Owners of 1/10 four-wheel-drive model trucks break steering servos when a front wheel hits a kerb. The truck's builder needs a five-wire micro steering servo, with its horn and drag link, for new trucks and as a spare. The truck's receiver does the controlling: two wires feed the motor, and three carry 3.3 V, ground and a position voltage. After a blow the steering must return to centre by itself. Full torque is needed only for moments. The truck runs outdoors in dust and splashes.

The maker is a small-mechanisms plant with plastics, machining, presswork and assembly. Around it are the usual suppliers of castings, powder parts, springs, rubber, fasteners, motors and electronics.

| Need | Target or limit |
|---|---|
| Volume | 100,000 a year |
| Factory cost | under €3.50 |
| Supply | 6 V, 4.2 W at most |
| Short-time torque | 0.22 N m, 12 N in the link |
| 60° without load | 0.18 s at most |
| Steering | 45° each way, and 5° spare for trim |
| Wheel strike | holds at 0.22 N m, gives way below 0.45 N m, yields at least 40° |
| Mass with link and lead | 30 g at most |
| Truck's mount | opening 36 × 20 mm, one end wall slotted 12 mm wide, below the screws, for the lead; screws on 40.8 × 8.6 mm centres |
| Room | 25 mm below the mounting face, 28 mm above |
| Output axis | 8.2 mm from the mount's middle, toward the lead |
| Horn's ball | 4.8 mm, 18.2 mm from the axis, 5.7 mm above the mounting face |
| Link | 44.5 mm between balls; runs parallel to the servo's long side, past the lead's end, to a 4.8 mm ball on an equal lever parallel to the horn |
| Lead | at least 110 mm free, five-way PH plug, 2.0 mm pitch |

---

**Fitting the ratio into the width**

The horn needs 0.22 N m, and the supply allows 0.7 A at 6 V. A brushed N20 can motor uses exactly that at stall: 1.8 mN m, and 15,000 rpm free. I take 65 percent for the gearing. The torque then needs a ratio of at least 0.22 / (0.0018 × 0.65) = 188. The speed limit, 60° in 0.18 s, is 56 rpm and allows at most 270. I aim between the two.

A worm would give the ratio in one step, but it wastes torque and can't be driven back. A motor lying down would need a right-angle stage. Standing upright, the 12 × 10 × 15 mm can takes plain spur gears, and its body fills the depth below the mounting face.

The case is 17.5 mm wide, to drop into the 20 mm opening, which leaves about 15.2 mm inside at the last wheel. The last stage carries 0.22 N m / 6.9 mm = 32 N on its teeth, so I give it module 0.6. A 23-tooth wheel is then 14.8 mm over its tips, and 24 teeth would touch the walls. With an 8-tooth pinion that stage gives 2.875. Even for 188 to 1, two more stages would need about 8.1 each, which is a 19 mm wheel at module 0.3. So there are four stages: 8:42 and 11:41 at module 0.3, 8:31 at 0.4 and 8:23 at 0.6, or 218 to 1. That gives 0.0018 × 218 × 0.65 = 0.255 N m at stall, and 15,000 / 218 = 69 rpm, or 60° in 0.15 s.

The first and third gears share a 1.5 mm pin between motor and output. The second gear must stand almost over the motor's shaft, so I make it a cup. It runs on a 1 mm pin in a turret that covers the motor's pinion. Both pins are bought needle rollers, held captive between deck and cover.

With a form factor of 0.3, the third gear's pinion sees 32 / (3.85 × 0.6 × 0.3) = 46 MPa at its roots. Steel gears would laugh at that, but they cost cutting time on every tooth and add mass. Glass-filled plastic survives it for moments, and even the 80 MPa of a 0.38 N m blow, as damp nylon bears about 100, so I mould the last three gears: PBT, nylon, PBT, so that like never runs on like. The first gear is acetal, but at stall its own pinion sees 5.2 / (1 × 0.3 × 0.3) = 58 MPa, near acetal's 65, so it must become glass-filled nylon before release. Only the motor's pinion is cut, in brass. The three cluster gears are gated in a ring round the bore, which keeps weld lines out of their teeth.

**Output shaft and position**

Wheel, journal, serrations and lower spigot are one moulding. The horn's ball lies almost level with the upper bearing, so that bearing takes most of the link's force. Ball races would work, but at 69 rpm they buy nothing that the cost aim can afford. An oil-filled bronze bush carries the top, and the spigot runs in the case's deck.

A magnet and Hall sensor would give the position voltage, but usually need a board. A 5 kilohm potentiometer needs none. Its flatted shaft enters the output gear on crush ribs. If its body were fixed it would fight the bearings, so four moulded leaves hold it only against turning.

**Letting go before the teeth do**

A friction clutch would protect the gears but lose its centre. Instead the horn's arm sits by two lobes in the valleys of a cam on the shaft, with a coil spring on top. The spring has 1 mm wire and 4.5 working coils, and is squeezed from 14.8 to 10 mm, which gives about 46 N. The seat rises 0.085 mm a degree, so even without friction it holds 46 × 0.085 × 57.3 = 224 N mm. After 10° the ramp eases to 0.05 mm a degree. One steep ramp all the way to 47° would lift the arm 4.0 mm, and the spring would go solid at 3.5. With two slopes the lift is 10 × 0.085 + 37 × 0.05 = 2.7 mm. A stop tooth ends the travel while the lobes are still on the ramps, so the arm always drops back: they lean about 35°, and greased plastic slides from 7°.

The hub is acetal for low friction, and the arm glass-filled nylon for stiffness. The ball stud is cold-headed steel, screwed into the arm. A plain cored hole 22 mm out is there for a longer throw.

**Keeping the link off the case**

The ball hangs beside the top cover. The link's eye is 8.1 mm across, and 8.2 over its parting bead. I want stops at 52°, which leaves 7° for trim and sensor error. With the horn square at neutral, the eye's edge would come to 18.2 × cos 52° − 4.1 = 7.1 mm from the centreline at the inner stop, inside the cover's 8.65. I therefore set the hub 8° toward the lead's end. The inner stop is then 44° off square, where the eye clears the cover by 0.3 mm; at full lock it clears by 1.8 mm. At the other end the eye swings out past the case, 1.2 mm above the mounting tab.

The link is one nylon moulding with a snap socket at each end. A metal rod with two moulded ends would add pieces and a length to set.

**Case, lead and assembly**

The case is three ABS mouldings, 34 × 17.5 × 29 mm. Two parts would leave no deck between motor and gears, and the deck carries both pins and the lower bearing. Stepped rims shield the seams from splashes, and a rubber grommet is squeezed in the lower one. Five 0.9 mm cores pass through it. Four 1.7 × 24 mm screws go through two parts and form their threads in the top cover. Tools for all these mouldings pay back quickly at 100,000 a year.

The motor, with pinion and capacitor on, is pressed up between ribs from below. The potentiometer, soldered lead and bottom cover follow. Pins and greased gears go in from above, then comes the top cover with its bush, and then the screws. The hub is pressed on at neutral, followed by arm, spring and washer, and one 2 × 18 mm screw clamps washer and hub to the shaft. To reach the gears later, the saver comes off first, because its hub is wider than the cover's opening.

**Against the brief**

- Volume: mould cavities and assembly time are yet to be worked out; everything is moulded, headed, stamped, sintered, coiled or bought, except the short cut pinion.
- Cost: not costed; quotes against the €3.50 are still needed. Moulded gears, plain bearings, no board and a one-piece link serve it.
- Supply: 0.7 A × 6 V = 4.2 W at stall, with nothing to spare, so met only if the motor's supplier guarantees 0.7 A as the maximum.
- Torque: met cold by calculation, 0.255 N m at stall. A winding 40 °C warmer leaves only 0.22, so the ratio must rise, which the speed allows. The link gets least when the horn is square to it, and rated torque still gives 0.22 / 0.0182 = 12.1 N there.
- Speed: met, 0.15 s of 0.18.
- Steering: met if the mounting screw heads stay under 1.2 mm, 45° and 7° spare each way.
- Wheel strike: 47° of yield, met up to about 13° of steering toward the case. Beyond that it is missed for blows that push the same way: at full lock the link's eye meets the cover after about 8°. At the other full lock, horn and link come into line after 37°, which is also short of 40°. No setting of the horn cures both ends, since 45° and 40° bring even a square one to 18.2 × cos 85° = 1.6 mm from the centreline. Before release, the truck's builder must therefore answer whether the saver may sit in the lever at the link's far end instead, where it yields without moving the link. The horn's own saver holds 0.224 N m without friction, which is thin, though grease friction adds to it. I estimate 0.36 N m at most before it passes, and size the parts for 0.38; both limits are to be tested.
- Mass: about 23 g of 30 estimated, met.
- Mount and room: met. The case is 34 × 17.5 mm, the grommet's 1 mm flange just reaches the slot, and the servo takes 22.1 of the 25 mm below the face and 24.6 of the 28 mm above.
- Axis, ball and link: met, with the axis at 8.2 mm, a 4.8 mm ball 18.2 mm out and 5.7 mm up, and 44.5 mm between balls.
- Lead: about 125 mm free for 110 asked, met.
- Dust and splashes: to be tested. The output shaft has only grease and a close fit, and the seams no gasket; if water enters, they need seals.

Rated torque takes 0.6 A, and 0.6² × 8.6 Ω = 3.1 W soon overheats so small a motor. About a quarter of the torque can be held for good, and nothing in the servo cuts the current. That can end in a burn or a fire. Before release, the motor's circuit needs a cut-out that ends any lasting load above that quarter but leaves 0.22 N m for moments, tested with the horn held fast at part and full current. The model doesn't have this cut-out yet, and its saver still sits in the horn.

Some weak spots stay open. The slow gears run above their endurance limit at full torque, so their life is limited and must be worked out. A blow that turns the saver past 47° reaches the teeth, and one near full lock also tilts the arm; in the far lever, the saver must yield further than the wheel can turn it, and be guided against that tilt. A link fitted the other way would strike the case, so the pack must show the right way. At the outer stop, a mounting screw head taller than 1.2 mm would meet the eye; the builder has yet to confirm lower ones.

design.py (build123d, millimetres) builds the pieces and their assembly, and ends with product, the parts list, where each made piece names the folder of its shop programs. Its other words: bodies: what moves as one, the first standing still; joins: how the copies of a body hold; joints: a tree, each at 0 in the pose drawn; stops: copies that meet at the end of a range; couples: gears, screws, belts and cables; followers: pushed along until they touch; springs: their two ends; cables: drawn only; order: each copy with the way it comes from, and how far; show: about six seconds of the product at work; beside: lies by the product; part_of: the larger machine; yearly: how many are made in a year; spec: the ratings, loads, sizes and flows of such a product; turn: leaves its place by turning; drives: what moves each axis; tools: tool points with their payload. Part 1 of 2:

FILE: design.py
"""Five-wire steering servo with a saver horn and a drag link."""

import math

from build123d import *


DRAFT = 0.6  # least draft of a moulded wall
INNER_R = 0.35  # inside corners of the mouldings
LEAD_IN = 0.3  # chamfer of bores and spigots

# Case. Its three parts share one datum: the middle of the underside.
CASE_L, CASE_W, CASE_H, CASE_R = 34, 17.5, 29, 2
LOWER_SEAM, UPPER_SEAM = 9, 19.5
BOTTOM_DRAFT, TOP_DRAFT, EDGE_R = 2, 1, 0.5
FLOOR, BOTTOM_WALL, MIDDLE_WALL, TOP_WALL, ROOF = 1.0, 1.3, 1.5, 1.1, 1.0
RIM_STEP, RIM_DEPTH, RIM_PLAY = 0.7, 0.6, 0.1  # stepped rims
SCREW_INSET = 2.1
SCREW_X, SCREW_Y = CASE_L / 2 - SCREW_INSET, CASE_W / 2 - SCREW_INSET
SCREWS = [(i * SCREW_X, j * SCREW_Y) for i in (-1, 1) for j in (-1, 1)]
NOTCH_R, NOTCH_H = 1.9, 1.0  # corner notches for the screw heads
POST_R, TOP_POST_R = 2.0, 1.7  # corner posts
CASE_SCREW_D, CASE_SCREW_L, CASE_SCREW_PITCH = 1.7, 24, 0.6
CASE_SCREW_HEAD_D, CASE_SCREW_HEAD_H, CASE_SCREW_HOLE, CASE_SCREW_PILOT = 3.0, 0.9, 2.0, 1.35
DECK_UNDER, DECK_TOP, LIP_W, RIB = 17.2, 18.2, 0.95, 1.1
CEILING = CASE_H - ROOF

# Top cover
TAB_SPAN, TAB_Z, TAB_T = 46, 22.1, 2.4
TAB_HOLE_D, TAB_HOLE_X, TAB_HOLE_Y, TAB_MOUTH = 4.4, 20.4, 4.3, 2.3
GUSSET_L, GUSSET_H, GUSSET_T, TAB_BLEND = 1.4, 2.7, 1.0, 0.4
PAD_X, PAD_L, PAD_W, PAD_H, PAD_R = -7.7, 11.6, 14.8, 1.8, 0.8
NOSE_X, NOSE_D, DIMPLE_D, DIMPLE_X, DIMPLE_DEPTH = -1.3, 3.4, 2.0, -6.9, 0.15
PLATEAU_X, PLATEAU_R, PLATEAU_H, PLATEAU_CORNER = 1.0, 7.6, 2, 1.8
COLLAR_R, COLLAR_BLEND, COLLAR_H, SMALL_R = 5.2, 0.4, 0.7, 0.25

# Gear train as (module, pinion teeth, wheel teeth), 218 : 1 in all
STAGES = [(0.3, 8, 42), (0.3, 11, 41), (0.4, 8, 31), (0.6, 8, 23)]
FORMS = [(20, 0.4), (20, 0.3), (25, 0.2), (25, 0.2)]  # pressure angle and the pinion's shift: stout teeth in the slow stages
BACKLASH = [0.18, 0.18, 0.13, 0.1]  # taken off each wheel's teeth, in modules
OPENING = 0.03  # of each centre distance; with the backlash, a mesh may close by 0.075 before it binds
RATIOS = [wheel / pinion for _, pinion, wheel in STAGES]
CENTRES = [module * (pinion + wheel) / 2 + OPENING for module, pinion, wheel in STAGES]
OUTPUT_X = 8.2
CENTRE_X = OUTPUT_X - CENTRES[3]
TURRET_X = CENTRE_X - CENTRES[1]
MOTOR_X = CENTRE_X - CENTRES[0]
CENTRE_PIN_D, CENTRE_PIN_L, CENTRE_PIN_Z = 1.5, 15.8, 13.9  # DIN 5402 needle roller
TURRET_PIN_D, TURRET_PIN_L, TURRET_PIN_Z = 1, 7.8, 21.9  # DIN 5402 needle roller
PIN_PLAY, PIN_FLOAT, SEAT_PLAY, FINE_LEAD_IN = 0.06, 0.2, 0.03, 0.2  # bores and seats are moulded to size on ground core pins
END_PLAY, THRUST_D = 0.18, 3.2  # the end play of each stack is shared among its faces
WHEEL_GAP = 0.45  # between wheels that overlap: more than their end play and tilt together
GATE_W, GATE_GAP, GATE_ROOM = 0.3, 0.1, 0.5  # ring gate round each cluster gear's bore, and the room beside and over what is left of it
HUB_GAP = 0.3  # all round a hub that dips into the case and doesn't bear there
PINION_Z, PINION_H, PINION_MOUTH_D, KNURL_D = 18.1, 1.6, 1.2, 1.012
FIRST_Z, FIRST_FACE, FIRST_HUB_D, FIRST_HUB_L = 18.45, 0.8, 3, 1.45  # the hub reaches into the deck, so that the bore is long
FIRST_COLLAR_D, FIRST_CHAMFER = 2.7, 0.35  # the chamfer keeps the pinion's tips clear of the output gear's, which pass over them
SECOND_Z, SECOND_FACE = FIRST_Z + FIRST_FACE + WHEEL_GAP, 1.0
THIRD_Z, THIRD_FACE = SECOND_Z + SECOND_FACE + WHEEL_GAP, 2.15
OUTPUT_Z, OUTPUT_FACE = THIRD_Z, 3.85
FIRST_H, SECOND_H, THIRD_H = THIRD_Z - END_PLAY / 3 - FIRST_Z, CEILING - END_PLAY / 2 - SECOND_Z, OUTPUT_FACE + WHEEL_GAP + THIRD_FACE
COVER_RING_D, COVER_RING_Z = 3.6, THIRD_Z + THIRD_H + END_PLAY / 3  # the cover's thrust ring over the third gear
DRUM_D, DRUM_H, DRUM_WALL = 8.3, OUTPUT_Z + OUTPUT_FACE - SECOND_Z, 0.9  # the second gear's cup
TURRET_D, TURRET_TOP, TIP_GAP = 6.0, 23.4, 0.25
# The pins lie captive between seats in deck and cover: place, diameter, mouth and floor of each
HUB_FLOOR = FIRST_Z - FIRST_HUB_L - END_PLAY / 3
DECK_SEATS = [((CENTRE_X, 0), CENTRE_PIN_D, HUB_FLOOR, CENTRE_PIN_Z), ((TURRET_X, 0), TURRET_PIN_D, TURRET_TOP, TURRET_PIN_Z)]
COVER_SEATS = [((CENTRE_X, 0), CENTRE_PIN_D + SEAT_PLAY, COVER_RING_Z + GATE_ROOM, CENTRE_PIN_Z + CENTRE_PIN_L + PIN_FLOAT),
               ((TURRET_X, 0), TURRET_PIN_D + SEAT_PLAY, CEILING + GATE_ROOM, TURRET_PIN_Z + TURRET_PIN_L + PIN_FLOAT)]

# Output shaft, bush and stops
OUTPUT_WEB, OUTPUT_RECESS_D = 1.9, 9.4
GATE_FLAT = 6.7  # from the axis, across three teeth that never mesh, so that what is left of the gate clears the cover
SPIGOT_D, SPIGOT_L, THRUST_COLLAR_D = 3.8, 3.0, 7.2
DECK_BOSS_D, DECK_BORE = 6.2, 3.9
BUSH_BORE, BUSH_D, BUSH_FLATS, BUSH_L, BUSH_PRESS, JOURNAL_PLAY = 5, 8.6, 8, 2.5, 0.08, 0.08
SPLINE_TEETH, SPLINE_D, SPLINE_ROOT_D, SPLINE_Z, SPLINE_L, SPLINE_PRESS = 15, 4.8, 4.1, 30.7, 2.0, 0.06
LUG_IN, LUG_OUT, LUG_H, LUG_HALF_ANGLE = 3.6, 5.8, 2.4, 15
STOP_R, STOP_L, STOP_T, STOP_H = 5, 5.4, 2.4, 2.5
TRAVEL, STOP_ANGLE = 45, 52  # steered, and to the stops, each way from neutral
HORN_SET = 8  # at neutral the horn leans toward the lead's end, so that the fitted link clears the case at both stops
HORN_ANGLE = 2
POSE = HORN_ANGLE - HORN_SET

# Motor (N20 can), capacitor and potentiometer
MOTOR_D, MOTOR_FLATS, MOTOR_L, MOTOR_PRESS, MOTOR_BOSS_PLAY = 12, 10, 15, 0.08, 0.04
UNIT_PLAY = 0.05  # inside the bought units
MOTOR_BOSS_D, MOTOR_BOSS_H, MOTOR_SHAFT_D, MOTOR_SHAFT_L = 4, 0.7, 1, 2.5
TURRET_ROOF = DECK_UNDER + MOTOR_SHAFT_L + 0.8  # clear of a long shaft with its end float
TERMINAL_Y, TERMINAL_L, TERMINAL_W, TERMINAL_T = 4, 1.0, 1.4, 0.3
MOTOR_RIB_T, MOTOR_RIB_H, MOTOR_RIB_Y, MOTOR_GRIP = 1.25, 6, 2.3, 3
TERMINAL_Z = DECK_UNDER - MOTOR_L - 0.45
DISC_D, DISC_T, DISC_X, LEG_D = 4, 1.4, 7.3, 0.4  # capacitor
POT_W, POT_H, POT_BUSH_D, POT_BUSH_H = 9.5, 5, 4, 1.2
POT_SHAFT_D, POT_SHAFT_FLAT, POT_SHAFT_L, POT_SOCKET_L = 2, 1.5, 7.5, 7
POT_LUG_X, POT_LUG_PITCH, POT_LUG_L = -1.5, 2.5, 3
CRUSH_RIB_D, CRUSH_RIB_L, CRUSH = 0.6, 3.5, 0.1
# The potentiometer rides on its own shaft and follows the output gear's play; four leaves pinch its body, with 3 N each, against turning
POT_FLOAT, LEAF_W, LEAF_T, LEAF_CLEAR, LEAF_PINCH = 0.3, 5, 1.0, 0.12, 0.12
POT_Z = DECK_UNDER - POT_FLOAT - POT_BUSH_H
POT_POST_D, POT_POST_Y = 2.2, 4

# Saver
HUB_Z, HUB_D = 32.1, 9.4
CORE_D, CORE_TOP, GUIDE_D, GUIDE_PLAY = 6.8, 33.45, 4, 0.15
ARM_Z, ARM_H, ARM_W, NECK_T, ARM_EDGE = 33, 7.4, 8.8, 3.4, 0.6
CAP_H, CAP_STEP = 0.85, 0.15  # the top stands out over the walls at the parting
RING_D, RING_Z, RING_H, RING_EDGE = 11.2, 4.5, 2.5, 0.8
WELL_D, POCKET_W, POCKET_DEPTH = 7.45, 6.3, 1.6
WELL_DEPTH, WELL_FLOOR, WELL_FLOOR_D = 5.2, 1.6, 7.3  # the floor is a ring that carries the spring from lobe to lobe
STUD_REACH, STUD_MOUTH_D, OUTER_REACH, OUTER_HOLE_D = 18.2, 2.9, 22, 2.2
# The cam's flanks are helical: a steep seat holds the rated torque, and a gentler ramp leads on to a stop. Rises in mm a degree
YIELD, SEAT_ANGLE, SEAT_RISE, RAMP_RISE = 47, 10, 0.085, 0.05
LOBE_TIP, LOBE_BAND, CREST_ANGLE = 3, 12, 70  # the arm's lobe: half its flat tip, and the band that slides on the ramp
CAM_GAP, STOP_FACE = 0.15, 1.3  # at rest the arm sits on the seats alone
TOOTH_CHAMFER, RECESS_LEAN = 0.4, 15  # lead the hub's tooth back into its recess in the arm's ring, also while the link tilts the arm
LIFT = SEAT_ANGLE * SEAT_RISE + (YIELD - SEAT_ANGLE) * RAMP_RISE
SEAT_FROM, SEAT_TO = LOBE_TIP + LOBE_BAND, LOBE_TIP + LOBE_BAND + SEAT_ANGLE
SEAT_LOW = LOBE_BAND * RAMP_RISE
SEAT_HIGH = SEAT_LOW + SEAT_ANGLE * SEAT_RISE
CREST, TOOTH = SEAT_HIGH + (CREST_ANGLE - SEAT_TO) * RAMP_RISE, SEAT_HIGH + LIFT + STOP_FACE
VALLEY, OVERRUN = SEAT_FROM - (SEAT_LOW + CAM_GAP) / SEAT_RISE, CAM_GAP / (SEAT_RISE - RAMP_RISE)
# Half of each track as (degrees from +x, height over the arm's underside): a crest under the neck, the stop's tooth at the back
HUB_TRACK = [(-90, CREST), (-CREST_ANGLE, CREST), (-SEAT_TO, SEAT_HIGH), (-VALLEY, -CAM_GAP), (VALLEY, -CAM_GAP), (SEAT_TO, SEAT_HIGH),
             (SEAT_TO + YIELD, SEAT_HIGH + YIELD * RAMP_RISE), (SEAT_TO + YIELD, TOOTH), (90, TOOTH)]
ARM_TRACK = [(-90, CREST + CAM_GAP), (-CREST_ANGLE, CREST + CAM_GAP), (-SEAT_TO - OVERRUN, SEAT_HIGH + OVERRUN * SEAT_RISE), (-SEAT_FROM, SEAT_LOW),
             (-LOBE_TIP, 0), (LOBE_TIP, 0), (SEAT_FROM, SEAT_LOW), (SEAT_TO, SEAT_HIGH), (SEAT_TO, TOOTH + CAM_GAP - LIFT),
             (SEAT_TO + YIELD - 1, TOOTH + CAM_GAP), (90, TOOTH + CAM_GAP)]
SPRING_D, SPRING_WIRE = 7.2, 1.0
SPRING_FREE, SPRING_COILS = 14.8, 4.5  # ground ends; 46 N of preload, and 71 N at the stop, 0.8 short of solid
WASHER_Z, WASHER_D, WASHER_T, WASHER_HOLE = 45.2, 8.8, 0.61, 2.2
SPRING_Z = ARM_Z + ARM_H - WELL_DEPTH
SPRING_L = WASHER_Z - SPRING_Z
SAVER_SCREW_HEAD_D, SAVER_SCREW_HEAD_H = 3.8, 0.9
SAVER_SCREW_D, SAVER_SCREW_L, SAVER_SCREW_PITCH, SAVER_SCREW_PILOT, SAVER_PILOT_L = 2, 18, 0.65, 1.7, 5.8
BALL_D, BALL_DROP, BALL_END = 4.8, 5.2, 1.8
STUD_FLANGE_D, STUD_FLANGE_T, STUD_COLLAR_D, STUD_COLLAR_Z, STUD_NECK_D, STUD_CONE = 7.4, 0.5, 5, 1.6, 3, 0.4
STUD_THREAD, STUD_PITCH, STUD_THREAD_L, STUD_SOCKET_AF, STUD_SOCKET_DEPTH = 2.5, 0.45, 5.7, 2, 1.8
STUD_BLANK_D, STUD_RUN_OUT = STUD_THREAD - 0.65 * STUD_PITCH, 1.5 * STUD_PITCH  # under the rolled thread

# Drag link
LINK_CENTRES, EYE_D, EYE_T, MOUTH_D, THROAT_D, PARTING_BEAD = 44.5, 8.1, 4.2, 5.2, 4.2, 0.06
# The ball enters from below between two lips; the eye goes oval to let it pass, with about 20 N
SOCKET_PLAY, ENTRY_D, LIP_GAP, LIP_WIDTH = 0.1, 5, 4.65, 2.6
THROAT_Z, LIP_Z = (math.sqrt((BALL_D + SOCKET_PLAY) ** 2 - d**2) / 2 for d in (THROAT_D, LIP_GAP))
LINK_COLLAR_D, LINK_COLLAR_L, SHANK_W, SHANK_R, SHANK_BLEND = 5.8, 10.3, 3.5, 0.4, 0.3
BARREL_L, FLAT_L, RUN_OUT_L = 4.3, 3, 8
LINK_CORE_L, LINK_CORE_W, LINK_CORE_WALL = 5.4, 1.8, 1.4
LINK_AT, LINK_ANGLE, LINK_ROLL = (-13.9, -33.8, LINK_COLLAR_D / 2), 3.5, 14

# Lead, grommet and plug (JST PH, five ways at 2.0)
CORE_WIRE_D, WAYS, PLUG_PITCH = 0.9, 5, 2
GROMMET_W, GROMMET_H, GROMMET_LIP, GROMMET_FLANGE, GROMMET_SQUEEZE = 6.6, 3, 0.7, 1.0, 0.45
PLUG_L, PLUG_W, PLUG_T, PLUG_FLANGE_W, PLUG_FLANGE_L = 6.85, 10.6, 4.5, 11.8, 1.8
PLUG_SKIN, PLUG_RIB_H = 0.5, 1.2
WINDOW_X, WINDOW_L, WINDOW_W, LATCH_X, LATCH_L, LATCH_W, LATCH_SLIT = 1.6, 1.0, 0.8, 2.1, 2.7, 1.3, 0.35
CONTACT_L, CONTACT_W, CONTACT_H, CONTACT_X = 5.7, 1.5, 2.1, 0.6
PLUG_AT, PLUG_YAW, PLUG_LEAN = (-30.1, -52.2), -20, 58


def level(z):
    return Plane.XY.offset(z)


def drafted(sketch, z0, z1, angle=DRAFT, mode=Mode.ADD, end_r=0):
    """Extrudes a sketch from z0 to z1, up or down, narrowing by the draft angle as it goes; end_r rounds its far end."""
    start = Plane((0, 0, z0), z_dir=(0, 0, z1 - z0))
    for face in sketch.faces():
        with BuildPart(mode=Mode.PRIVATE) as prism:
            extrude(face.moved(Location((0, 0, z0))), amount=abs(z1 - z0), dir=start.z_dir)
            if angle:
                draft(prism.faces().filter_by(Plane.XY, reverse=True), start, angle)
            if end_r:
                fillet(rim_at(prism, z1), end_r)
        add(prism.part, mode=mode)


def discs(d, *centres):
    """Circles about the given centres, or one about the origin."""
    with BuildSketch(mode=Mode.PRIVATE) as sketch:
        with Locations(*centres or [(0, 0)]):
            Circle(d / 2)
    return sketch.sketch


def plate(length, width, r=0, at=(0, 0)):
    with BuildSketch(mode=Mode.PRIVATE) as sketch:
        with Locations(at):
            RectangleRounded(length, width, r) if r else Rectangle(length, width)
    return sketch.sketch


def corners(r):
    """The four corners of the case, each rounded about its screw."""
    side = 8
    with BuildSketch(mode=Mode.PRIVATE) as sketch:
        with GridLocations(2 * (SCREW_X - r) + side, 2 * (SCREW_Y - r) + side, 2, 2):
            RectangleRounded(side, side, r)
    return sketch.sketch


def case_outline(inset=0.0, post_r=0.0):
    """The case's outline, set in by a wall, and less its corner posts if they are given."""
    with BuildSketch(mode=Mode.PRIVATE) as sketch:
        RectangleRounded(CASE_L - 2 * inset, CASE_W - 2 * inset, max(CASE_R - inset, 0.5))
        if post_r:
            add(corners(post_r), mode=Mode.SUBTRACT)
    return sketch.sketch


def room_outline(wall, post_r):
    """The hollow of a case part, blended into its corner posts."""
    with BuildSketch(mode=Mode.PRIVATE) as sketch:
        add(case_outline(wall, post_r))
        fillet([v for v in sketch.vertices() if abs(v.X) > CASE_L / 2 - wall - 0.01 or abs(v.Y) > CASE_W / 2 - wall - 0.01], INNER_R + 0.1)
    return sketch.sketch


def grommet_notch():
    return plate(3 * MIDDLE_WALL, GROMMET_W, at=(CASE_L / 2, 0))


def lead_in(d, at, z, way, size=LEAD_IN):
    """Chamfers the mouth of a bore that runs from z up (way 1) or down (way -1)."""
    with Locations(Plane((*at, z), z_dir=(0, 0, way))):
        Cone(d / 2 + size, d / 2 - 0.1, size + 0.1, align=(Align.CENTER, Align.CENTER, Align.MIN), mode=Mode.SUBTRACT)


def pin_hole(d, at, mouth, end):
    """A seat or bore for a gear pin, chamfered at its mouth."""
    drafted(discs(d, at), mouth, end, 0, Mode.SUBTRACT)
    lead_in(d, at, mouth, 1 if end > mouth else -1, FINE_LEAD_IN)


def gate_relief(pin_d, at, z):
    """Room round a pin, upward from z, for what is left of the ring gate on the gear below."""
    drafted(discs(pin_d + PIN_PLAY + 2 * (GATE_W + GATE_GAP), at), z, z + GATE_ROOM, 0, Mode.SUBTRACT)


def chamfer_tips(d, top, length, size=LEAD_IN):
    """Chamfers the upper end of teeth that are d across and reach down from top."""
    with Locations((0, 0, top)):
        Cone(d / 2 - size + length, d / 2 - size, length, align=(Align.CENTER, Align.CENTER, Align.MAX), mode=Mode.INTERSECT)


def rim_at(part, z):
    """The outer edges of the largest level face at z."""
    return part.faces().filter_by(Plane.XY).filter_by_position(Axis.Z, z - 0.01, z + 0.01).sort_by(SortBy.AREA)[-1].outer_wire().edges()


def polar(r, degrees):
    return r * math.cos(math.radians(degrees)), r * math.sin(math.radians(degrees))


def tip_radius(module, teeth, shift):
    return module * (teeth / 2 + 1 + shift)


def involute(module, teeth, pressure_angle, shift, backlash, first):
    """A spur gear's outline, with the middle of a tooth at the angle first."""
    alpha = math.radians(pressure_angle)
    base = module * teeth / 2 * math.cos(alpha)
    tip = tip_radius(module, teeth, shift)
    root = tip - 2.25 * module
    foot = root + 0.25 * module  # where the round root begins
    start = max(base, foot)

    def half(r):
        roll = math.acos(min(base / r, 1))
        thick = (math.pi / 2 + 2 * shift * math.tan(alpha) - backlash) / teeth
        return math.degrees(thick + math.tan(alpha) - alpha - math.tan(roll) + roll)

    radii = (start, (start + tip) / 2, tip)
    with BuildSketch(mode=Mode.PRIVATE) as sketch:
        with BuildLine():
            for k in range(teeth):
                a = first + 360 * k / teeth
                for side in (-1, 1):
                    ThreePointArc(*[polar(r, a + side * half(r)) for r in radii])
                    if start > foot:
                        Line(polar(foot, a + side * half(start)), polar(start, a + side * half(start)))
                Line(polar(tip, a - half(tip)), polar(tip, a + half(tip)))
                ThreePointArc(polar(foot, a + half(start)), polar(root, a + 180 / teeth), polar(foot, a + 360 / teeth - half(start)))
        make_face()
    return sketch.sketch


def wheel_tip(stage):
    module, _, teeth = STAGES[stage]
    return tip_radius(module, teeth, -FORMS[stage][1])


def wheel(stage, toward):
    """A stage's wheel, with a tooth toward its pinion."""
    (module, _, teeth), (pressure_angle, shift) = STAGES[stage], FORMS[stage]
    return involute(module, teeth, pressure_angle, -shift, BACKLASH[stage], toward)


def pinion(stage, toward):
    """A stage's pinion, with a gap toward its wheel."""
    module, teeth, _ = STAGES[stage]
    return involute(module, teeth, *FORMS[stage], 0, toward + 180 / teeth)


def serration(grow=0.0, first=0.0):
    step = 360 / SPLINE_TEETH
    tooth = [(SPLINE_ROOT_D, -0.38), (SPLINE_D, -0.14), (SPLINE_D, 0.14), (SPLINE_ROOT_D, 0.38)]
    with BuildSketch(mode=Mode.PRIVATE) as sketch:
        Polygon(*[polar(d / 2 + grow, first + (k + part) * step) for k in range(SPLINE_TEETH) for d, part in tooth], align=None)
    return sketch.sketch


def flatted(d, across):
    """A round with one flat, on its +x side."""
    with BuildSketch(mode=Mode.PRIVATE) as sketch:
        Circle(d / 2)
        with Locations((across, 0)):
            Rectangle(d, d, mode=Mode.SUBTRACT)
    return sketch.sketch


def two_flats(d, across, grow=0.0, at=(0, 0)):
    """A round with a flat on each side in x."""
    with BuildSketch(mode=Mode.PRIVATE) as sketch:
        with Locations(at):
            Circle(d / 2 + grow)
            Rectangle(across + 2 * grow, 2 * d, mode=Mode.INTERSECT)
    return sketch.sketch


def plateau_outline(inset=0.0):
    with BuildSketch(mode=Mode.PRIVATE) as sketch:
        r, x = PLATEAU_R - inset, PLATEAU_X + inset
        with BuildLine():
            Polyline((OUTPUT_X, r), (x, r), (x, -r), (OUTPUT_X, -r))
            ThreePointArc((OUTPUT_X, -r), (OUTPUT_X + r, 0), (OUTPUT_X, r))
        make_face()
        fillet(sketch.vertices().group_by(Axis.X)[0], PLATEAU_CORNER - inset)
    return sketch.sketch


def cam(track):
    """The ring that lies under a track of the saver and its mirror image; each flank is lofted through radial sections."""
    inner, outer, foot = CORE_D / 2 - 0.4, HUB_D / 2 + 0.4, -2

    def section(angle, z):
        with BuildSketch(Plane.XZ.rotated((0, 0, angle)), mode=Mode.PRIVATE) as radial:
            Polygon((inner, foot), (outer, foot), (outer, z), (inner, z), align=None)
        return radial.sketch.face()

    with BuildPart(mode=Mode.PRIVATE) as ring:
        for (a0, z0), (a1, z1) in zip(track, track[1:]):
            if z0 == z1:
                revolve(section(a0, z0), Axis.Z, a1 - a0)
            elif a1 > a0:
                loft([section(a0 + (a1 - a0) * k / 6, z0 + (z1 - z0) * k / 6) for k in range(7)])
        mirror(about=Plane.YZ)
    return ring.part


def make_bottom_cover():
    rebate = LOWER_SEAM - RIM_DEPTH
    with BuildPart() as cover:
        drafted(case_outline(), LOWER_SEAM, 0, BOTTOM_DRAFT)
        fillet(rim_at(cover, 0), EDGE_R)
        drafted(corners(NOTCH_R), 0, NOTCH_H, 0, Mode.SUBTRACT)
        # Room, stepped over the corner notches
        drafted(room_outline(BOTTOM_WALL, POST_R), rebate, NOTCH_H + FLOOR, BOTTOM_DRAFT, Mode.SUBTRACT)
        drafted(room_outline(BOTTOM_WALL + 0.3, NOTCH_R + FLOOR), NOTCH_H + FLOOR, FLOOR, BOTTOM_DRAFT, Mode.SUBTRACT, INNER_R)
        drafted(case_outline(RIM_STEP), LOWER_SEAM, rebate, 0, Mode.SUBTRACT)
        # Two posts that back the potentiometer while the output gear is pressed home
        drafted(discs(POT_POST_D, (OUTPUT_X, -POT_POST_Y), (OUTPUT_X, POT_POST_Y)), FLOOR, POT_Z - POT_H - END_PLAY / 2, end_r=SMALL_R)
        # Ring that holds the motor up against the deck
        backing = DECK_UNDER - MOTOR_L - MOTOR_BOSS_H
        drafted(discs(MOTOR_BOSS_D, (MOTOR_X, 0)), FLOOR, backing)
        drafted(discs(MOTOR_BOSS_D - 2 * RIB, (MOTOR_X, 0)), backing, FLOOR, mode=Mode.SUBTRACT)
        drafted(discs(CASE_SCREW_HOLE + 0.1, *SCREWS), rebate, NOTCH_H, mode=Mode.SUBTRACT)
        for at in SCREWS:
            lead_in(CASE_SCREW_HOLE - 0.4, at, NOTCH_H, 1)
        # Lower half of the grommet's notch
        drafted(grommet_notch(), LOWER_SEAM, LOWER_SEAM - GROMMET_H / 2, 0, Mode.SUBTRACT)
    return cover.part


def make_middle_case():
    spigot = LOWER_SEAM - RIM_DEPTH
    lip = TOP_WALL + RIM_PLAY
    centre, turret, motor, output = (CENTRE_X, 0), (TURRET_X, 0), (MOTOR_X, 0), (OUTPUT_X, 0)
    with BuildPart() as case:
        drafted(case_outline(), LOWER_SEAM, UPPER_SEAM)
        # Stepped rims, room and gear well
        drafted(case_outline(RIM_STEP + RIM_PLAY), LOWER_SEAM, spigot, 0)
        drafted(case_outline(lip, TOP_POST_R + 0.1), UPPER_SEAM, UPPER_SEAM + RIM_DEPTH, 0)
        drafted(room_outline(MIDDLE_WALL, POST_R), spigot, DECK_UNDER, mode=Mode.SUBTRACT, end_r=INNER_R)
        drafted(case_outline(lip + LIP_W, TOP_POST_R + 0.1), UPPER_SEAM + RIM_DEPTH, UPPER_SEAM, 0, Mode.SUBTRACT)
        drafted(case_outline(lip + LIP_W, POST_R), UPPER_SEAM, DECK_TOP, 0, Mode.SUBTRACT)
        drafted(discs(CASE_SCREW_HOLE + 0.1, *SCREWS), UPPER_SEAM, spigot, mode=Mode.SUBTRACT)

        # Partition and ribs that the motor is pressed between
        inside = CASE_W - 2 * RIM_STEP - 1
        rib_foot = DECK_UNDER - MOTOR_RIB_H
        drafted(plate(MOTOR_RIB_T + 0.3, inside, at=(MOTOR_X + (MOTOR_FLATS + MOTOR_RIB_T) / 2, 0)), DECK_UNDER, rib_foot)
        drafted(plate(MOTOR_RIB_T, inside, at=motor), DECK_UNDER, rib_foot)
        for y in (-MOTOR_RIB_Y, MOTOR_RIB_Y):
            drafted(plate(3, MOTOR_RIB_T, at=(MOTOR_X - MOTOR_FLATS / 2 - 1, y)), DECK_UNDER, rib_foot)
        mouth = math.degrees(math.atan(LEAD_IN / (MOTOR_RIB_H - MOTOR_GRIP)))
        drafted(discs(FIRST_HUB_D + 2 * RIB, centre), DECK_UNDER, HUB_FLOOR - FLOOR)
        drafted(discs(THRUST_D + 0.3, centre), DECK_UNDER, CENTRE_PIN_Z - FLOOR)
        drafted(two_flats(MOTOR_D, MOTOR_FLATS, -MOTOR_PRESS / 2, motor), DECK_UNDER - MOTOR_GRIP, DECK_UNDER, 0, Mode.SUBTRACT)
        drafted(two_flats(MOTOR_D, MOTOR_FLATS, LEAD_IN - MOTOR_PRESS / 2, motor), rib_foot, DECK_UNDER - MOTOR_GRIP, mouth, Mode.SUBTRACT)

        # Four leaves whose pads pinch the potentiometer
        face, pad, tip = POT_W / 2 + LEAF_CLEAR, POT_W / 2 - LEAF_PINCH, POT_Z - POT_H + 0.2
        lean = (DECK_UNDER - tip) * math.tan(math.radians(DRAFT))
        for plane in (Plane.XZ, Plane.YZ):
            with BuildSketch(Plane((*output, 0), plane.x_dir, plane.z_dir)):
                Polygon((face - lean, DECK_UNDER), (face, tip + 1.8), (pad, tip + 1), (pad, tip + 0.6), (face + lean, tip), (face + LEAF_T, tip),
                        (face + LEAF_T + lean, DECK_UNDER), align=None)
                mirror(about=Plane.YZ)
            extrude(amount=LEAF_W / 2, both=True)

        # Turret over the motor's pinion
        drafted(discs(TURRET_D, turret), DECK_TOP, TURRET_ROOF + RIB, 1)
        drafted(discs(THRUST_D, turret), TURRET_ROOF + RIB, TURRET_TOP, 1)
        drafted(discs(MOTOR_BOSS_D + MOTOR_BOSS_PLAY, motor), DECK_UNDER, TURRET_ROOF, 0, Mode.SUBTRACT)

        # Lower bearing of the output gear, and its two stops
        drafted(discs(DECK_BOSS_D, output), DECK_TOP, OUTPUT_Z - END_PLAY / 2)
        for side in (-1, 1):
            with BuildSketch(mode=Mode.PRIVATE) as stop:
                with Locations(Location(output, side * (STOP_ANGLE + LUG_HALF_ANGLE))):
                    with Locations((STOP_R, side * STOP_T / 2)):
                        Rectangle(STOP_L, STOP_T)
                add(case_outline(lip + RIM_PLAY), mode=Mode.INTERSECT)
            drafted(stop.sketch, DECK_TOP, DECK_TOP + STOP_H)
        drafted(discs(DECK_BORE, output), OUTPUT_Z, DECK_UNDER, mode=Mode.SUBTRACT)
        lead_in(DECK_BORE, output, OUTPUT_Z - END_PLAY / 2, -1, FINE_LEAD_IN)
        lead_in(MOTOR_BOSS_D + MOTOR_BOSS_PLAY, motor, DECK_UNDER, 1, FINE_LEAD_IN)

        # Room for the first gear, which opens the turret toward it, and for its hub; a gap in the lip for the second; seats of the pins
        drafted(discs(2 * (wheel_tip(0) + TIP_GAP), centre), TURRET_TOP, DECK_TOP, mode=Mode.SUBTRACT)
        drafted(discs(FIRST_HUB_D + 2 * HUB_GAP, centre), DECK_TOP, HUB_FLOOR, 0, Mode.SUBTRACT)
        drafted(plate(2 * (lip + LIP_W) + 1, 2 * (SCREW_Y - TOP_POST_R) - 2, at=(-CASE_L / 2, 0)), UPPER_SEAM, UPPER_SEAM + RIM_DEPTH, 0, Mode.SUBTRACT)
        drafted(discs(2 * (wheel_tip(1) + TIP_GAP), turret) - discs(DRUM_D, turret), UPPER_SEAM + RIM_DEPTH, SECOND_Z - WHEEL_GAP, 0, Mode.SUBTRACT)
        for at, d, mouth, floor in DECK_SEATS:
            pin_hole(d, at, mouth, floor)

        # Upper half of the grommet's notch
        drafted(grommet_notch(), spigot, LOWER_SEAM + GROMMET_H / 2, 0, Mode.SUBTRACT)
    return case.part


def make_top_cover():
    tab_top, pad_top, plateau_top = TAB_Z + TAB_T, CASE_H + PAD_H, CASE_H + PLATEAU_H
    output = (OUTPUT_X, 0)
    with BuildPart() as cover:
        drafted(case_outline(), TAB_Z, CASE_H, TOP_DRAFT)
        fillet(rim_at(cover, CASE_H), EDGE_R)
        drafted(case_outline(), TAB_Z, UPPER_SEAM)

        # Mounting tabs with open holes, a gusset and a blend at the root
        drafted(plate(TAB_SPAN, CASE_W, CASE_R), TAB_Z, tab_top, TOP_DRAFT)
        with BuildSketch(level(TAB_Z)):
            with GridLocations(2 * TAB_HOLE_X, 2 * TAB_HOLE_Y, 2, 2):
                Circle(TAB_HOLE_D / 2)
            with GridLocations(TAB_SPAN, 2 * TAB_HOLE_Y, 2, 2):
                Rectangle(TAB_HOLE_D, TAB_MOUTH)
        extrude(amount=TAB_T, mode=Mode.SUBTRACT)
        with BuildSketch(Plane.XZ):
            root = CASE_L / 2 - 0.2
            Polygon((root, tab_top), (root + GUSSET_L, tab_top), (root, tab_top + GUSSET_H), align=None)
            mirror(about=Plane.YZ)
        extrude(amount=GUSSET_T / 2, both=True)
        with BuildSketch(Plane.XZ):
            wall = CASE_L / 2 - TAB_T * math.tan(math.radians(TOP_DRAFT)) - 0.02
            with Locations((wall, tab_top)):
                Rectangle(TAB_BLEND, TAB_BLEND, align=(Align.MIN, Align.MIN))
            with Locations((wall + TAB_BLEND, tab_top + TAB_BLEND)):
                Circle(TAB_BLEND, mode=Mode.SUBTRACT)
            mirror(about=Plane.YZ)
        extrude(amount=CASE_W / 2 - CASE_R, both=True)

        # Pad with its dimple, and its nose over the centre pin
        with BuildSketch(mode=Mode.PRIVATE) as pad:
            add(plate(PAD_L, PAD_W, PAD_R, (PAD_X, 0)))
            with Locations((NOSE_X - NOSE_D / 2, 0)):
                SlotCenterToCenter(NOSE_D, NOSE_D)
        drafted(pad.sketch, CASE_H, pad_top, 0)
        fillet(rim_at(cover, pad_top), SMALL_R)
        drafted(discs(DIMPLE_D, (DIMPLE_X, 0)), pad_top, pad_top - DIMPLE_DEPTH, 0, Mode.SUBTRACT)

        # Plateau and collar round the output shaft
        drafted(plateau_outline(), CASE_H, plateau_top, TOP_DRAFT)
        fillet(rim_at(cover, plateau_top), SMALL_R)
        drafted(discs(2 * COLLAR_R, output), plateau_top, plateau_top + COLLAR_H, 0)
        fillet(rim_at(cover, plateau_top + COLLAR_H), SMALL_R)
        fillet([e for e in cover.edges().filter_by(GeomType.CIRCLE) if abs(e.radius - COLLAR_R) < 0.01 and abs(e.center().Z - plateau_top) < 0.01], COLLAR_BLEND)

        # Gear room, hollows under pad and plateau, screw holes
        drafted(room_outline(TOP_WALL, TOP_POST_R), UPPER_SEAM, CEILING, mode=Mode.SUBTRACT, end_r=INNER_R)
        drafted(plate(PAD_L - 2 * TOP_WALL, PAD_W - 2 * TOP_WALL, 0.5, (PAD_X, 0)), CEILING, pad_top - TOP_WALL, mode=Mode.SUBTRACT, end_r=INNER_R)
        drafted(plateau_outline(TOP_WALL), CEILING, plateau_top - TOP_WALL, mode=Mode.SUBTRACT, end_r=INNER_R)
        drafted(discs(CASE_SCREW_PILOT + 0.05, *SCREWS), UPPER_SEAM, CEILING, mode=Mode.SUBTRACT)
        for at in SCREWS:
            lead_in(CASE_SCREW_PILOT, at, UPPER_SEAM, 1)

        # Keyed seat of the bush under its lip, seats of the two pins
        drafted(two_flats(BUSH_D, BUSH_FLATS, RIB + 0.1, output), plateau_top - TOP_WALL, CEILING)
        drafted(two_flats(BUSH_D, BUSH_FLATS, -BUSH_PRESS / 2, output), CEILING, CEILING + BUSH_L, 0, Mode.SUBTRACT)
        drafted(two_flats(BUSH_D, BUSH_FLATS, LEAD_IN - BUSH_PRESS / 2, output), CEILING, CEILING + LEAD_IN, 45, Mode.SUBTRACT)
        drafted(discs(CORE_D + 2 * HUB_GAP, output), CEILING, plateau_top + COLLAR_H, 0, Mode.SUBTRACT)
        drafted(discs(THRUST_D, (TURRET_X, 0)), pad_top - TOP_WALL, CEILING, 0)
        drafted(discs(COVER_RING_D, (CENTRE_X, 0)), CEILING, COVER_RING_Z)
        gate_relief(CENTRE_PIN_D, (CENTRE_X, 0), COVER_RING_Z)
        gate_relief(TURRET_PIN_D, (TURRET_X, 0), CEILING)
        for at, d, mouth, floor in COVER_SEATS:
            pin_hole(d, at, mouth, floor)
    return cover.part


def make_motor_pinion():
    module, teeth, _ = STAGES[0]
    with BuildPart() as gear:
        extrude(involute(module, teeth, *FORMS[0], 0, 0), amount=PINION_H)
        with Locations(Plane.XY.reverse()):
            CounterSinkHole(MOTOR_SHAFT_D / 2, PINION_MOUTH_D / 2, counter_sink_angle=120)
    return gear.part


def make_first_gear():
    (module, teeth, _), top = STAGES[1], FIRST_H - 0.15
    with BuildPart() as gear:
        extrude(wheel(0, 180), amount=FIRST_FACE)
        with BuildPart():
            drafted(pinion(1, 180), FIRST_FACE, top, 0)
            chamfer_tips(2 * tip_radius(module, teeth, FORMS[1][1]), top, top - FIRST_FACE, FIRST_CHAMFER)
        # Thrust collar and hub
        drafted(discs(FIRST_COLLAR_D), FIRST_FACE, FIRST_H, 0)
        drafted(discs(FIRST_HUB_D), 0, -FIRST_HUB_L)
        pin_hole(CENTRE_PIN_D + PIN_PLAY, (0, 0), -FIRST_HUB_L, FIRST_H)
    return gear.part


def make_second_gear():
    hub = TURRET_TOP + END_PLAY / 2 - SECOND_Z
    with BuildPart() as gear:  # a cup that stands over the turret
        extrude(wheel(1, 0), amount=SECOND_FACE)
        drafted(discs(DRUM_D), SECOND_FACE, DRUM_H)
        drafted(pinion(2, 0), DRUM_H, SECOND_H - 0.15, 0)
        drafted(discs(TURRET_PIN_D + RIB + 0.2), DRUM_H, SECOND_H, 0)
        drafted(discs(DRUM_D - 2 * DRUM_WALL), 0, DRUM_H - RIB, mode=Mode.SUBTRACT, end_r=INNER_R)
        drafted(discs(THRUST_D), DRUM_H - RIB, hub, 0)
        pin_hole(TURRET_PIN_D + PIN_PLAY, (0, 0), hub, SECOND_H)
    return gear.part


def make_third_gear():
    wheel_z = OUTPUT_FACE + WHEEL_GAP
    with BuildPart() as gear:
        extrude(pinion(3, 0), amount=wheel_z)
        drafted(wheel(2, 180), wheel_z, THIRD_H, 0)
        gate_relief(CENTRE_PIN_D, (0, 0), 0)
        pin_hole(CENTRE_PIN_D + PIN_PLAY, (0, 0), GATE_ROOM, THIRD_H)
    return gear.part


def make_output_gear():
    shoulder, spline = CEILING - END_PLAY / 2 - OUTPUT_Z, SPLINE_Z - OUTPUT_Z
    top = spline + SPLINE_L
    with BuildPart() as gear:
        extrude(wheel(3, 180), amount=OUTPUT_FACE)
        split(bisect_by=Plane.ZX.offset(GATE_FLAT), keep=Keep.BOTTOM)
        drafted(discs(OUTPUT_RECESS_D), OUTPUT_FACE, OUTPUT_WEB, 1, Mode.SUBTRACT, INNER_R)
        # The collar that bears on the bush is a half one, so that it passes the third gear
        with BuildSketch(mode=Mode.PRIVATE) as collar:
            add(flatted(THRUST_COLLAR_D, THRUST_COLLAR_D / 2).rotate(Axis.Z, 180))
            Circle(BUSH_BORE / 2 + 0.1)
        drafted(collar.sketch, OUTPUT_WEB, shoulder)
        drafted(discs(BUSH_BORE - JOURNAL_PLAY), shoulder, spline, 0)
        with BuildPart():
            drafted(serration(), spline, top, 0)
            chamfer_tips(SPLINE_D, top, SPLINE_L)
        drafted(discs(SPIGOT_D), 0, -SPIGOT_L)
        chamfer(rim_at(gear, -SPIGOT_L), LEAD_IN)
        # Stop lug, toward the lead at neutral
        with BuildSketch():
            Polygon(*[polar(r, side * LUG_HALF_ANGLE) for r, side in ((LUG_IN, -1), (LUG_OUT, -1), (LUG_OUT, 1), (LUG_IN, 1))], align=None)
        extrude(amount=-LUG_H)
        # Socket for the potentiometer's shaft, pilot for the saver screw
        socket_end = POT_SOCKET_L - SPIGOT_L
        drafted(flatted(POT_SHAFT_D + 0.2, POT_SHAFT_FLAT + 0.2), -SPIGOT_L, socket_end, 0.5, Mode.SUBTRACT)
        lead_in(POT_SHAFT_D + 0.1, (0, 0), -SPIGOT_L, 1)
        # Three crush ribs, two of them on the flat, take up the socket's play
        back = POT_SHAFT_D / 2 + CRUSH_RIB_D / 2 - CRUSH
        flat = back + POT_SHAFT_FLAT - POT_SHAFT_D
        with Locations((-back, 0, socket_end), (flat, -POT_SHAFT_D / 4, socket_end), (flat, POT_SHAFT_D / 4, socket_end)):
            Cylinder(CRUSH_RIB_D / 2, CRUSH_RIB_L, align=(Align.CENTER, Align.CENTER, Align.MAX))
            with Locations((0, 0, -CRUSH_RIB_L)):
                Sphere(CRUSH_RIB_D / 2)
        drafted(discs(SAVER_SCREW_PILOT + 0.05), top, top - SAVER_PILOT_L, mode=Mode.SUBTRACT)
        lead_in(SAVER_SCREW_PILOT + 0.05, (0, 0), top, -1)
    return gear.part


def make_output_bush():
    with BuildPart() as bush:
        extrude(two_flats(BUSH_D, BUSH_FLATS), amount=BUSH_L)
        with BuildSketch(Plane.XZ):
            r, land = BUSH_BORE / 2, 0.15  # each chamfer ends in a land, for the punch
            Polygon((0, 0), (r + land + FINE_LEAD_IN, 0), (r + land, FINE_LEAD_IN), (r, FINE_LEAD_IN), (r, BUSH_L - FINE_LEAD_IN),
                    (r + land, BUSH_L - FINE_LEAD_IN), (r + land + FINE_LEAD_IN, BUSH_L), (0, BUSH_L), align=None)
        revolve(axis=Axis.Z, mode=Mode.SUBTRACT)
    return bush.part


def make_saver_hub():
    foot, core_top, tooth_top, top = SPLINE_Z - HUB_Z, CORE_TOP - HUB_Z, ARM_Z + TOOTH - HUB_Z, WASHER_Z - HUB_Z
    with BuildPart() as hub:
        # Cup whose rim is the cam, open for the floor of the spring's well
        add(cam(HUB_TRACK).moved(Location((0, 0, ARM_Z - HUB_Z))))
        drafted(discs(HUB_D), 0, top, mode=Mode.INTERSECT)
        chamfer_tips(HUB_D, tooth_top, tooth_top, TOOTH_CHAMFER)
        drafted(discs(WELL_FLOOR_D + GUIDE_PLAY), core_top, top, -DRAFT, Mode.SUBTRACT)
        # Neck that reaches into the cover, core and post that guide the arm
        with BuildSketch(Plane.XZ):
            core, post = CORE_D / 2, GUIDE_D / 2 - math.tan(math.radians(DRAFT)) * (top - core_top)
            Polygon((0, foot), (core - FINE_LEAD_IN, foot), (core, foot + FINE_LEAD_IN), (core, core_top), (GUIDE_D / 2, core_top),
                    (post, top - FINE_LEAD_IN), (post - FINE_LEAD_IN, top), (0, top), align=None)
        revolve(axis=Axis.Z)
        # Socket that is pushed tight on the output shaft
        drafted(serration(-SPLINE_PRESS / 2, -HORN_SET), foot, foot + SPLINE_L, 0, Mode.SUBTRACT)
        lead_in(SPLINE_ROOT_D + 0.2, (0, 0), foot, 1)
        drafted(discs(WASHER_HOLE + 0.2), foot + SPLINE_L, top, mode=Mode.SUBTRACT)
    return hub.part


def make_saver_arm(stud_hole=STUD_THREAD):
    neck, floor = ARM_H - NECK_T, ARM_H - WELL_DEPTH - WELL_FLOOR
    stud, outer = (0, -STUD_REACH), (0, -OUTER_REACH)
    with BuildPart() as arm:
        with BuildSketch(mode=Mode.PRIVATE) as beam:
            with Locations((0, -OUTER_REACH / 2)):
                SlotCenterToCenter(OUTER_REACH, ARM_W, rotation=90)
        drafted(beam.sketch, ARM_H, neck, TOP_DRAFT)
        drafted(offset(beam.sketch, CAP_STEP, mode=Mode.PRIVATE), ARM_H, ARM_H - CAP_H, 0)
        with BuildSketch(mode=Mode.PRIVATE) as tip:
            with Locations((0, -(STUD_REACH + OUTER_REACH) / 2)):
                SlotCenterToCenter(OUTER_REACH - STUD_REACH, ARM_W, rotation=90)
        drafted(tip.sketch, ARM_H, 0, TOP_DRAFT)
        fillet(rim_at(arm, ARM_H), ARM_EDGE)

        # Ring, and a skirt that the cam's track leaves as two lobes
        with BuildPart():
            drafted(discs(RING_D), RING_Z, RING_Z + RING_H, 0)
            fillet(edges().group_by(Axis.Z)[-1], RING_EDGE)
        drafted(discs(HUB_D), RING_Z, -CAM_GAP)
        with BuildPart(mode=Mode.SUBTRACT):
            add(cam(ARM_TRACK))
            drafted(discs(HUB_D + 0.1), TOOTH + CAM_GAP, -1, -RECESS_LEAN, Mode.INTERSECT)

        # Pocket between two rails; between them the well's rim lies as low as the ring
        with BuildSketch(mode=Mode.PRIVATE) as pocket:
            with Locations((0, -STUD_REACH / 2)):
                Rectangle(POCKET_W, STUD_REACH)
            add(discs(ARM_W, stud), mode=Mode.SUBTRACT)
        drafted(pocket.sketch, ARM_H, RING_Z + RING_H, 0, Mode.SUBTRACT)
        drafted(pocket.sketch - discs(HUB_D), ARM_H, ARM_H - POCKET_DEPTH, 0, Mode.SUBTRACT)

        # Well for the spring, whose floor hangs on the lobes; bores for the hub's core and post
        drafted(discs(WELL_FLOOR_D), floor, floor + WELL_FLOOR, 0)
        drafted(discs(WELL_D), floor + WELL_FLOOR, ARM_H, -DRAFT, Mode.SUBTRACT)
        drafted(discs(CORE_D + GUIDE_PLAY), -CAM_GAP, floor, 0, Mode.SUBTRACT)
        drafted(discs(GUIDE_D + GUIDE_PLAY), floor, ARM_H, 0, Mode.SUBTRACT)
        lead_in(GUIDE_D + GUIDE_PLAY, (0, 0), floor, 1, FINE_LEAD_IN)
        # Holes for the stud, opened out above its tip, and for a longer throw
        drafted(discs(stud_hole, stud), ARM_H, 0, 0, Mode.SUBTRACT)
        drafted(discs(STUD_MOUTH_D, stud), ARM_H, STUD_THREAD_L, mode=Mode.SUBTRACT)
        drafted(discs(OUTER_HOLE_D, outer), ARM_H, 0, mode=Mode.SUBTRACT)
    return arm.part


def make_saver_spring():
    with BuildPart() as spring:
        extrude(discs(SPRING_D), amount=SPRING_L)
        Hole(SPRING_D / 2 - SPRING_WIRE)
    return spring.part


def make_saver_washer():
    with BuildPart() as washer:
        extrude(discs(WASHER_D), amount=WASHER_T)
        Hole(WASHER_HOLE / 2)
    return washer.part


def make_ball_stud():
    r, neck, collar, flange = BALL_D / 2, STUD_NECK_D / 2, STUD_COLLAR_D / 2, STUD_FLANGE_D / 2
    end = -BALL_DROP - BALL_END
    with BuildPart() as stud:
        with BuildSketch(Plane.XZ):
            with BuildLine():
                Polyline((math.sqrt(r**2 - BALL_END**2), end), (0, end), (0, STUD_THREAD_L), (STUD_THREAD / 2 - LEAD_IN, STUD_THREAD_L),
                         (STUD_THREAD / 2, STUD_THREAD_L - LEAD_IN), (STUD_THREAD / 2, STUD_RUN_OUT), (STUD_BLANK_D / 2, STUD_PITCH), (STUD_BLANK_D / 2, 0),
                         (flange, 0), (flange, -STUD_FLANGE_T), (collar, -STUD_FLANGE_T), (collar, -STUD_COLLAR_Z), (neck + STUD_CONE, -STUD_COLLAR_Z),
                         (neck, -STUD_COLLAR_Z - STUD_CONE), (neck, math.sqrt(r**2 - neck**2) - BALL_DROP))
                ThreePointArc((neck, math.sqrt(r**2 - neck**2) - BALL_DROP), (r, -BALL_DROP), (math.sqrt(r**2 - BALL_END**2), end))
            make_face()
        revolve(axis=Axis.Z)
        with BuildSketch(level(end)):  # for a 2 mm hexagon key
            RegularPolygon(STUD_SOCKET_AF / 2, 6, major_radius=False)
        extrude(amount=STUD_SOCKET_DEPTH, mode=Mode.SUBTRACT)
    return stud.part

def make_drag_link():
    eye, collar = LINK_CENTRES / 2, LINK_COLLAR_D / 2
    shoulder = eye - LINK_COLLAR_L
    blend = polar(EYE_D / 2, 120)
    with BuildPart() as link:
        # One end: a ball that blends into a round collar
        with BuildSketch():
            with BuildLine():
                Polyline((eye + EYE_D / 2, 0), (shoulder, 0), (shoulder, collar - SMALL_R))
                RadiusArc((shoulder, collar - SMALL_R), (shoulder + SMALL_R, collar), SMALL_R)
                Line((shoulder + SMALL_R, collar), (shoulder + BARREL_L, collar))
                Spline((shoulder + BARREL_L, collar), (eye + blend[0], blend[1]), tangents=[(1, 0), polar(1, 30)])
                RadiusArc((eye + blend[0], blend[1]), (eye + EYE_D / 2, 0), EYE_D / 2)
            make_face()
        revolve(axis=Axis.X)
        # The eye's two flats, which run out in the collar
        with BuildSketch(Plane.XZ):
            with BuildLine():
                Polyline((eye - RUN_OUT_L, collar + 0.3), (eye - RUN_OUT_L, EYE_D), (eye + EYE_D, EYE_D), (eye + EYE_D, EYE_T / 2), (eye - FLAT_L, EYE_T / 2))
                TangentArc((eye - FLAT_L, EYE_T / 2), (eye - RUN_OUT_L, collar + 0.3), tangent=(-1, 0))
            make_face()
            mirror(about=Plane.XZ)
        extrude(amount=EYE_D, both=True, mode=Mode.SUBTRACT)
        # The parting stands as a fine bead round the eye
        drafted(discs(EYE_D + 2 * PARTING_BEAD, (eye, 0)), -PARTING_BEAD, PARTING_BEAD, 0)
        # Socket for a 4.8 ball, with a throat and a countersunk mouth above
        with BuildSketch(Plane.XZ):
            throat, lip = (eye + THROAT_D / 2, THROAT_Z), (eye + LIP_GAP / 2, -LIP_Z)
            with BuildLine():
                ThreePointArc(lip, (eye + (BALL_D + SOCKET_PLAY) / 2, 0), throat)
                Polyline(throat, (throat[0], THROAT_Z + LEAD_IN), (eye + MOUTH_D / 2, EYE_T / 2), (eye, EYE_T / 2), (eye, -EYE_T / 2),
                         (eye + MOUTH_D / 2, -EYE_T / 2), lip)
            make_face()
        revolve(axis=Axis((eye, 0, 0), (0, 0, 1)), mode=Mode.SUBTRACT)
        # The way in is opened out beside the two lips
        drafted(discs(ENTRY_D, (eye, 0)) - plate(EYE_D, LIP_WIDTH, at=(eye, 0)), -EYE_T / 2, 0, 1, Mode.SUBTRACT)
        # The collar is cored out from below
        drafted(plate(LINK_CORE_L, LINK_CORE_W, 0.6, (shoulder + LINK_CORE_WALL + LINK_CORE_L / 2, 0)), -collar, collar - LINK_CORE_WALL, 1, Mode.SUBTRACT)
        mirror(about=Plane.YZ)
        # Square shank, drafted from the parting
        with BuildSketch(Plane.YZ) as shank:
            half, lean = SHANK_W / 2, 0.1
            Polygon((half, 0), (half - lean, half), (lean - half, half), (-half, 0), (lean - half, -half), (half - lean, -half), align=None)
            fillet([v for v in shank.vertices() if abs(v.Y) > 1], SHANK_R)
        extrude(amount=shoulder, both=True)
        fillet([edge for face in link.faces().filter_by(Plane.YZ) for root in face.inner_wires() for edge in root.edges()], SHANK_BLEND)
    return link.part


def make_grommet():
    """Along x, with its origin in the outer face of the case."""
    neck = MIDDLE_WALL + 0.1
    with BuildPart() as grommet:
        with BuildSketch(Plane.YZ):
            Rectangle(GROMMET_W + GROMMET_SQUEEZE, GROMMET_H + GROMMET_SQUEEZE)
        extrude(amount=-neck)
        with BuildSketch(Plane.YZ, Plane.YZ.offset(-neck - GROMMET_FLANGE)):
            RectangleRounded(GROMMET_W + 2 * GROMMET_LIP, GROMMET_H + 2 * GROMMET_LIP, 0.8)
        extrude(amount=GROMMET_FLANGE)
        with BuildSketch(Plane.YZ):
            RectangleRounded(WAYS * CORE_WIRE_D + 0.1, CORE_WIRE_D + 0.05, 0.3)
        extrude(amount=4, both=True, mode=Mode.SUBTRACT)
    return grommet.part


def make_motor_can():
    with BuildPart() as can:  # front face at z = 0
        extrude(two_flats(MOTOR_D, MOTOR_FLATS), amount=-MOTOR_L)
        chamfer(rim_at(can, 0), LEAD_IN)
        drafted(discs(MOTOR_BOSS_D), -MOTOR_L - MOTOR_BOSS_H, MOTOR_BOSS_H, 0)
        for y in (-TERMINAL_Y, TERMINAL_Y):
            drafted(plate(TERMINAL_W, TERMINAL_T, at=(0, y)), -MOTOR_L, -MOTOR_L - TERMINAL_L, 0)
        drafted(discs(MOTOR_FLATS - 1.6), 2 - MOTOR_L, -1.5, 0, Mode.SUBTRACT)
        drafted(discs(MOTOR_SHAFT_D + 0.04), -MOTOR_L, MOTOR_BOSS_H, 0, Mode.SUBTRACT)
    return can.part


def make_motor_rotor():
    with BuildPart() as rotor:  # shaft, armature and commutator
        drafted(discs(MOTOR_SHAFT_D), UNIT_PLAY - MOTOR_L, MOTOR_SHAFT_L, 0)
        chamfer(rim_at(rotor, MOTOR_SHAFT_L), 0.15)
        # Seat of the pinion: a straight knurl, 1.15 over its crests, that cuts into the drilled bore; drawn at its mean size
        drafted(discs(KNURL_D), PINION_Z - DECK_UNDER, MOTOR_SHAFT_L - 0.15, 0)
        drafted(discs(MOTOR_FLATS - 2), 5 - MOTOR_L, -2.5, 0)
        drafted(discs(2.5), 2 + UNIT_PLAY - MOTOR_L, -1.5 - UNIT_PLAY, 0)
    return rotor.part


def make_capacitor():
    """A disc that lies beside the motor's lower end, with its origin between the terminals."""
    reach = TERMINAL_Y - TERMINAL_T / 2
    with BuildPart() as capacitor:
        with Locations((DISC_X, 0)):
            Cylinder(DISC_D / 2, DISC_T)
        fillet(capacitor.edges().filter_by(GeomType.CIRCLE), 0.5)
        for side in (-1, 1):
            with BuildLine() as leg:
                FilletPolyline((DISC_X - 0.8, side * 0.6), (1.6, side * (reach - LEG_D / 2)), (-TERMINAL_W / 2, side * (reach - LEG_D / 2)), radius=0.8)
            with BuildSketch(Plane(leg.line @ 0, z_dir=leg.line % 0)):
                Circle(LEG_D / 2)
            sweep(path=leg.line)
    return capacitor.part


def make_potentiometer_body():
    with BuildPart() as body:  # front face at z = 0
        extrude(plate(POT_W, POT_W, 1), amount=-POT_H)
        chamfer(rim_at(body, 0), LEAD_IN)
        extrude(discs(POT_BUSH_D), amount=POT_BUSH_H)
        for k in (-1, 0, 1):
            drafted(plate(0.3, 1.2, at=(POT_LUG_X, k * POT_LUG_PITCH)), -POT_H, -POT_H - POT_LUG_L, 0)
        drafted(discs(POT_W - 2), -3, -1.5, 0, Mode.SUBTRACT)
        drafted(discs(POT_SHAFT_D + 0.04), -1.5, POT_BUSH_H, 0, Mode.SUBTRACT)
    return body.part


def make_potentiometer_shaft():
    with BuildPart() as shaft:  # with its wiper disc
        drafted(discs(POT_W - 2.4), UNIT_PLAY - 3, -1.5 - UNIT_PLAY, 0)
        drafted(discs(POT_SHAFT_D), -2, POT_BUSH_H + 0.1, 0)
        drafted(flatted(POT_SHAFT_D, POT_SHAFT_FLAT), POT_BUSH_H, POT_SHAFT_L, 0)
        chamfer(rim_at(shaft, POT_SHAFT_L), 0.2)
    return shaft.part


def pan_screw(d, length, head_d, head_h):
    """A thread-forming screw with a cross recess; its head bears at z = 0."""
    with BuildPart() as screw:
        extrude(discs(head_d), amount=head_h)
        fillet(rim_at(screw, head_h), 0.3 * head_h)
        extrude(discs(d), amount=-length)
        chamfer(rim_at(screw, -length), 0.2 * d)
        for plane in (Plane.XZ, Plane.YZ):
            with BuildSketch(plane):
                Polygon((-0.33 * head_d, head_h), (-0.1 * head_d, 0.1), (0.1 * head_d, 0.1), (0.33 * head_d, head_h), align=None)
            extrude(amount=0.075 * head_d, both=True, mode=Mode.SUBTRACT)
    return screw.part


def make_case_screw():
    return pan_screw(CASE_SCREW_D, CASE_SCREW_L, CASE_SCREW_HEAD_D, CASE_SCREW_HEAD_H)


def make_saver_screw():
    return pan_screw(SAVER_SCREW_D, SAVER_SCREW_L, SAVER_SCREW_HEAD_D, SAVER_SCREW_HEAD_H)


def needle_roller(d, length):
    with BuildPart() as pin:  # DIN 5402
        extrude(discs(d), amount=length)
        chamfer(pin.edges().filter_by(GeomType.CIRCLE), d / 10)
    return pin.part


def make_centre_pin():
    return needle_roller(CENTRE_PIN_D, CENTRE_PIN_L)


def make_turret_pin():
    return needle_roller(TURRET_PIN_D, TURRET_PIN_L)


def make_plug_housing():
    """JST PHR-5. The mating face is at x = 0, the side with the latch windows at z = 0."""
    ways = GridLocations(0, PLUG_PITCH, 1, WAYS).locations
    with BuildPart() as plug:
        with BuildSketch():
            Rectangle(PLUG_L, PLUG_W, align=(Align.MIN, Align.CENTER))
            x, y = PLUG_L - PLUG_FLANGE_L, PLUG_FLANGE_W / 2
            Polygon((x - 0.6, -PLUG_W / 2), (x, -y), (PLUG_L, -y), (PLUG_L, y), (x, y), (x - 0.6, PLUG_W / 2), align=None)
        extrude(amount=PLUG_RIB_H - PLUG_T)
        # Polarising rib
        drafted(plate(PLUG_L, 2 * PLUG_PITCH, at=(PLUG_L / 2, 0)), PLUG_RIB_H - PLUG_T, -PLUG_T, 0)
        # Five cavities with their pin holes
        with BuildSketch(level(-PLUG_SKIN)):
            with Locations(*ways), Locations((CONTACT_X, 0)):
                Rectangle(PLUG_L, CONTACT_W, align=(Align.MIN, Align.CENTER))
        extrude(amount=-CONTACT_H, mode=Mode.SUBTRACT)
        with Locations(*ways), Locations((0, 0, -PLUG_SKIN - CONTACT_H / 2)):
            Box(4 * CONTACT_X, 0.8, 0.8, mode=Mode.SUBTRACT)
        # Latch windows, and the slits round the latches
        with BuildSketch():
            with Locations((LATCH_X, 0)):
                Rectangle(LATCH_L, WAYS * PLUG_PITCH, align=(Align.MIN, Align.CENTER))
            with Locations(*ways):
                with Locations((LATCH_X + LATCH_SLIT, 0)):
                    Rectangle(LATCH_L, LATCH_W, align=(Align.MIN, Align.CENTER), mode=Mode.SUBTRACT)
                with Locations((WINDOW_X, 0)):
                    Rectangle(WINDOW_L, WINDOW_W)
        extrude(amount=-PLUG_SKIN, mode=Mode.SUBTRACT)
    return plug.part
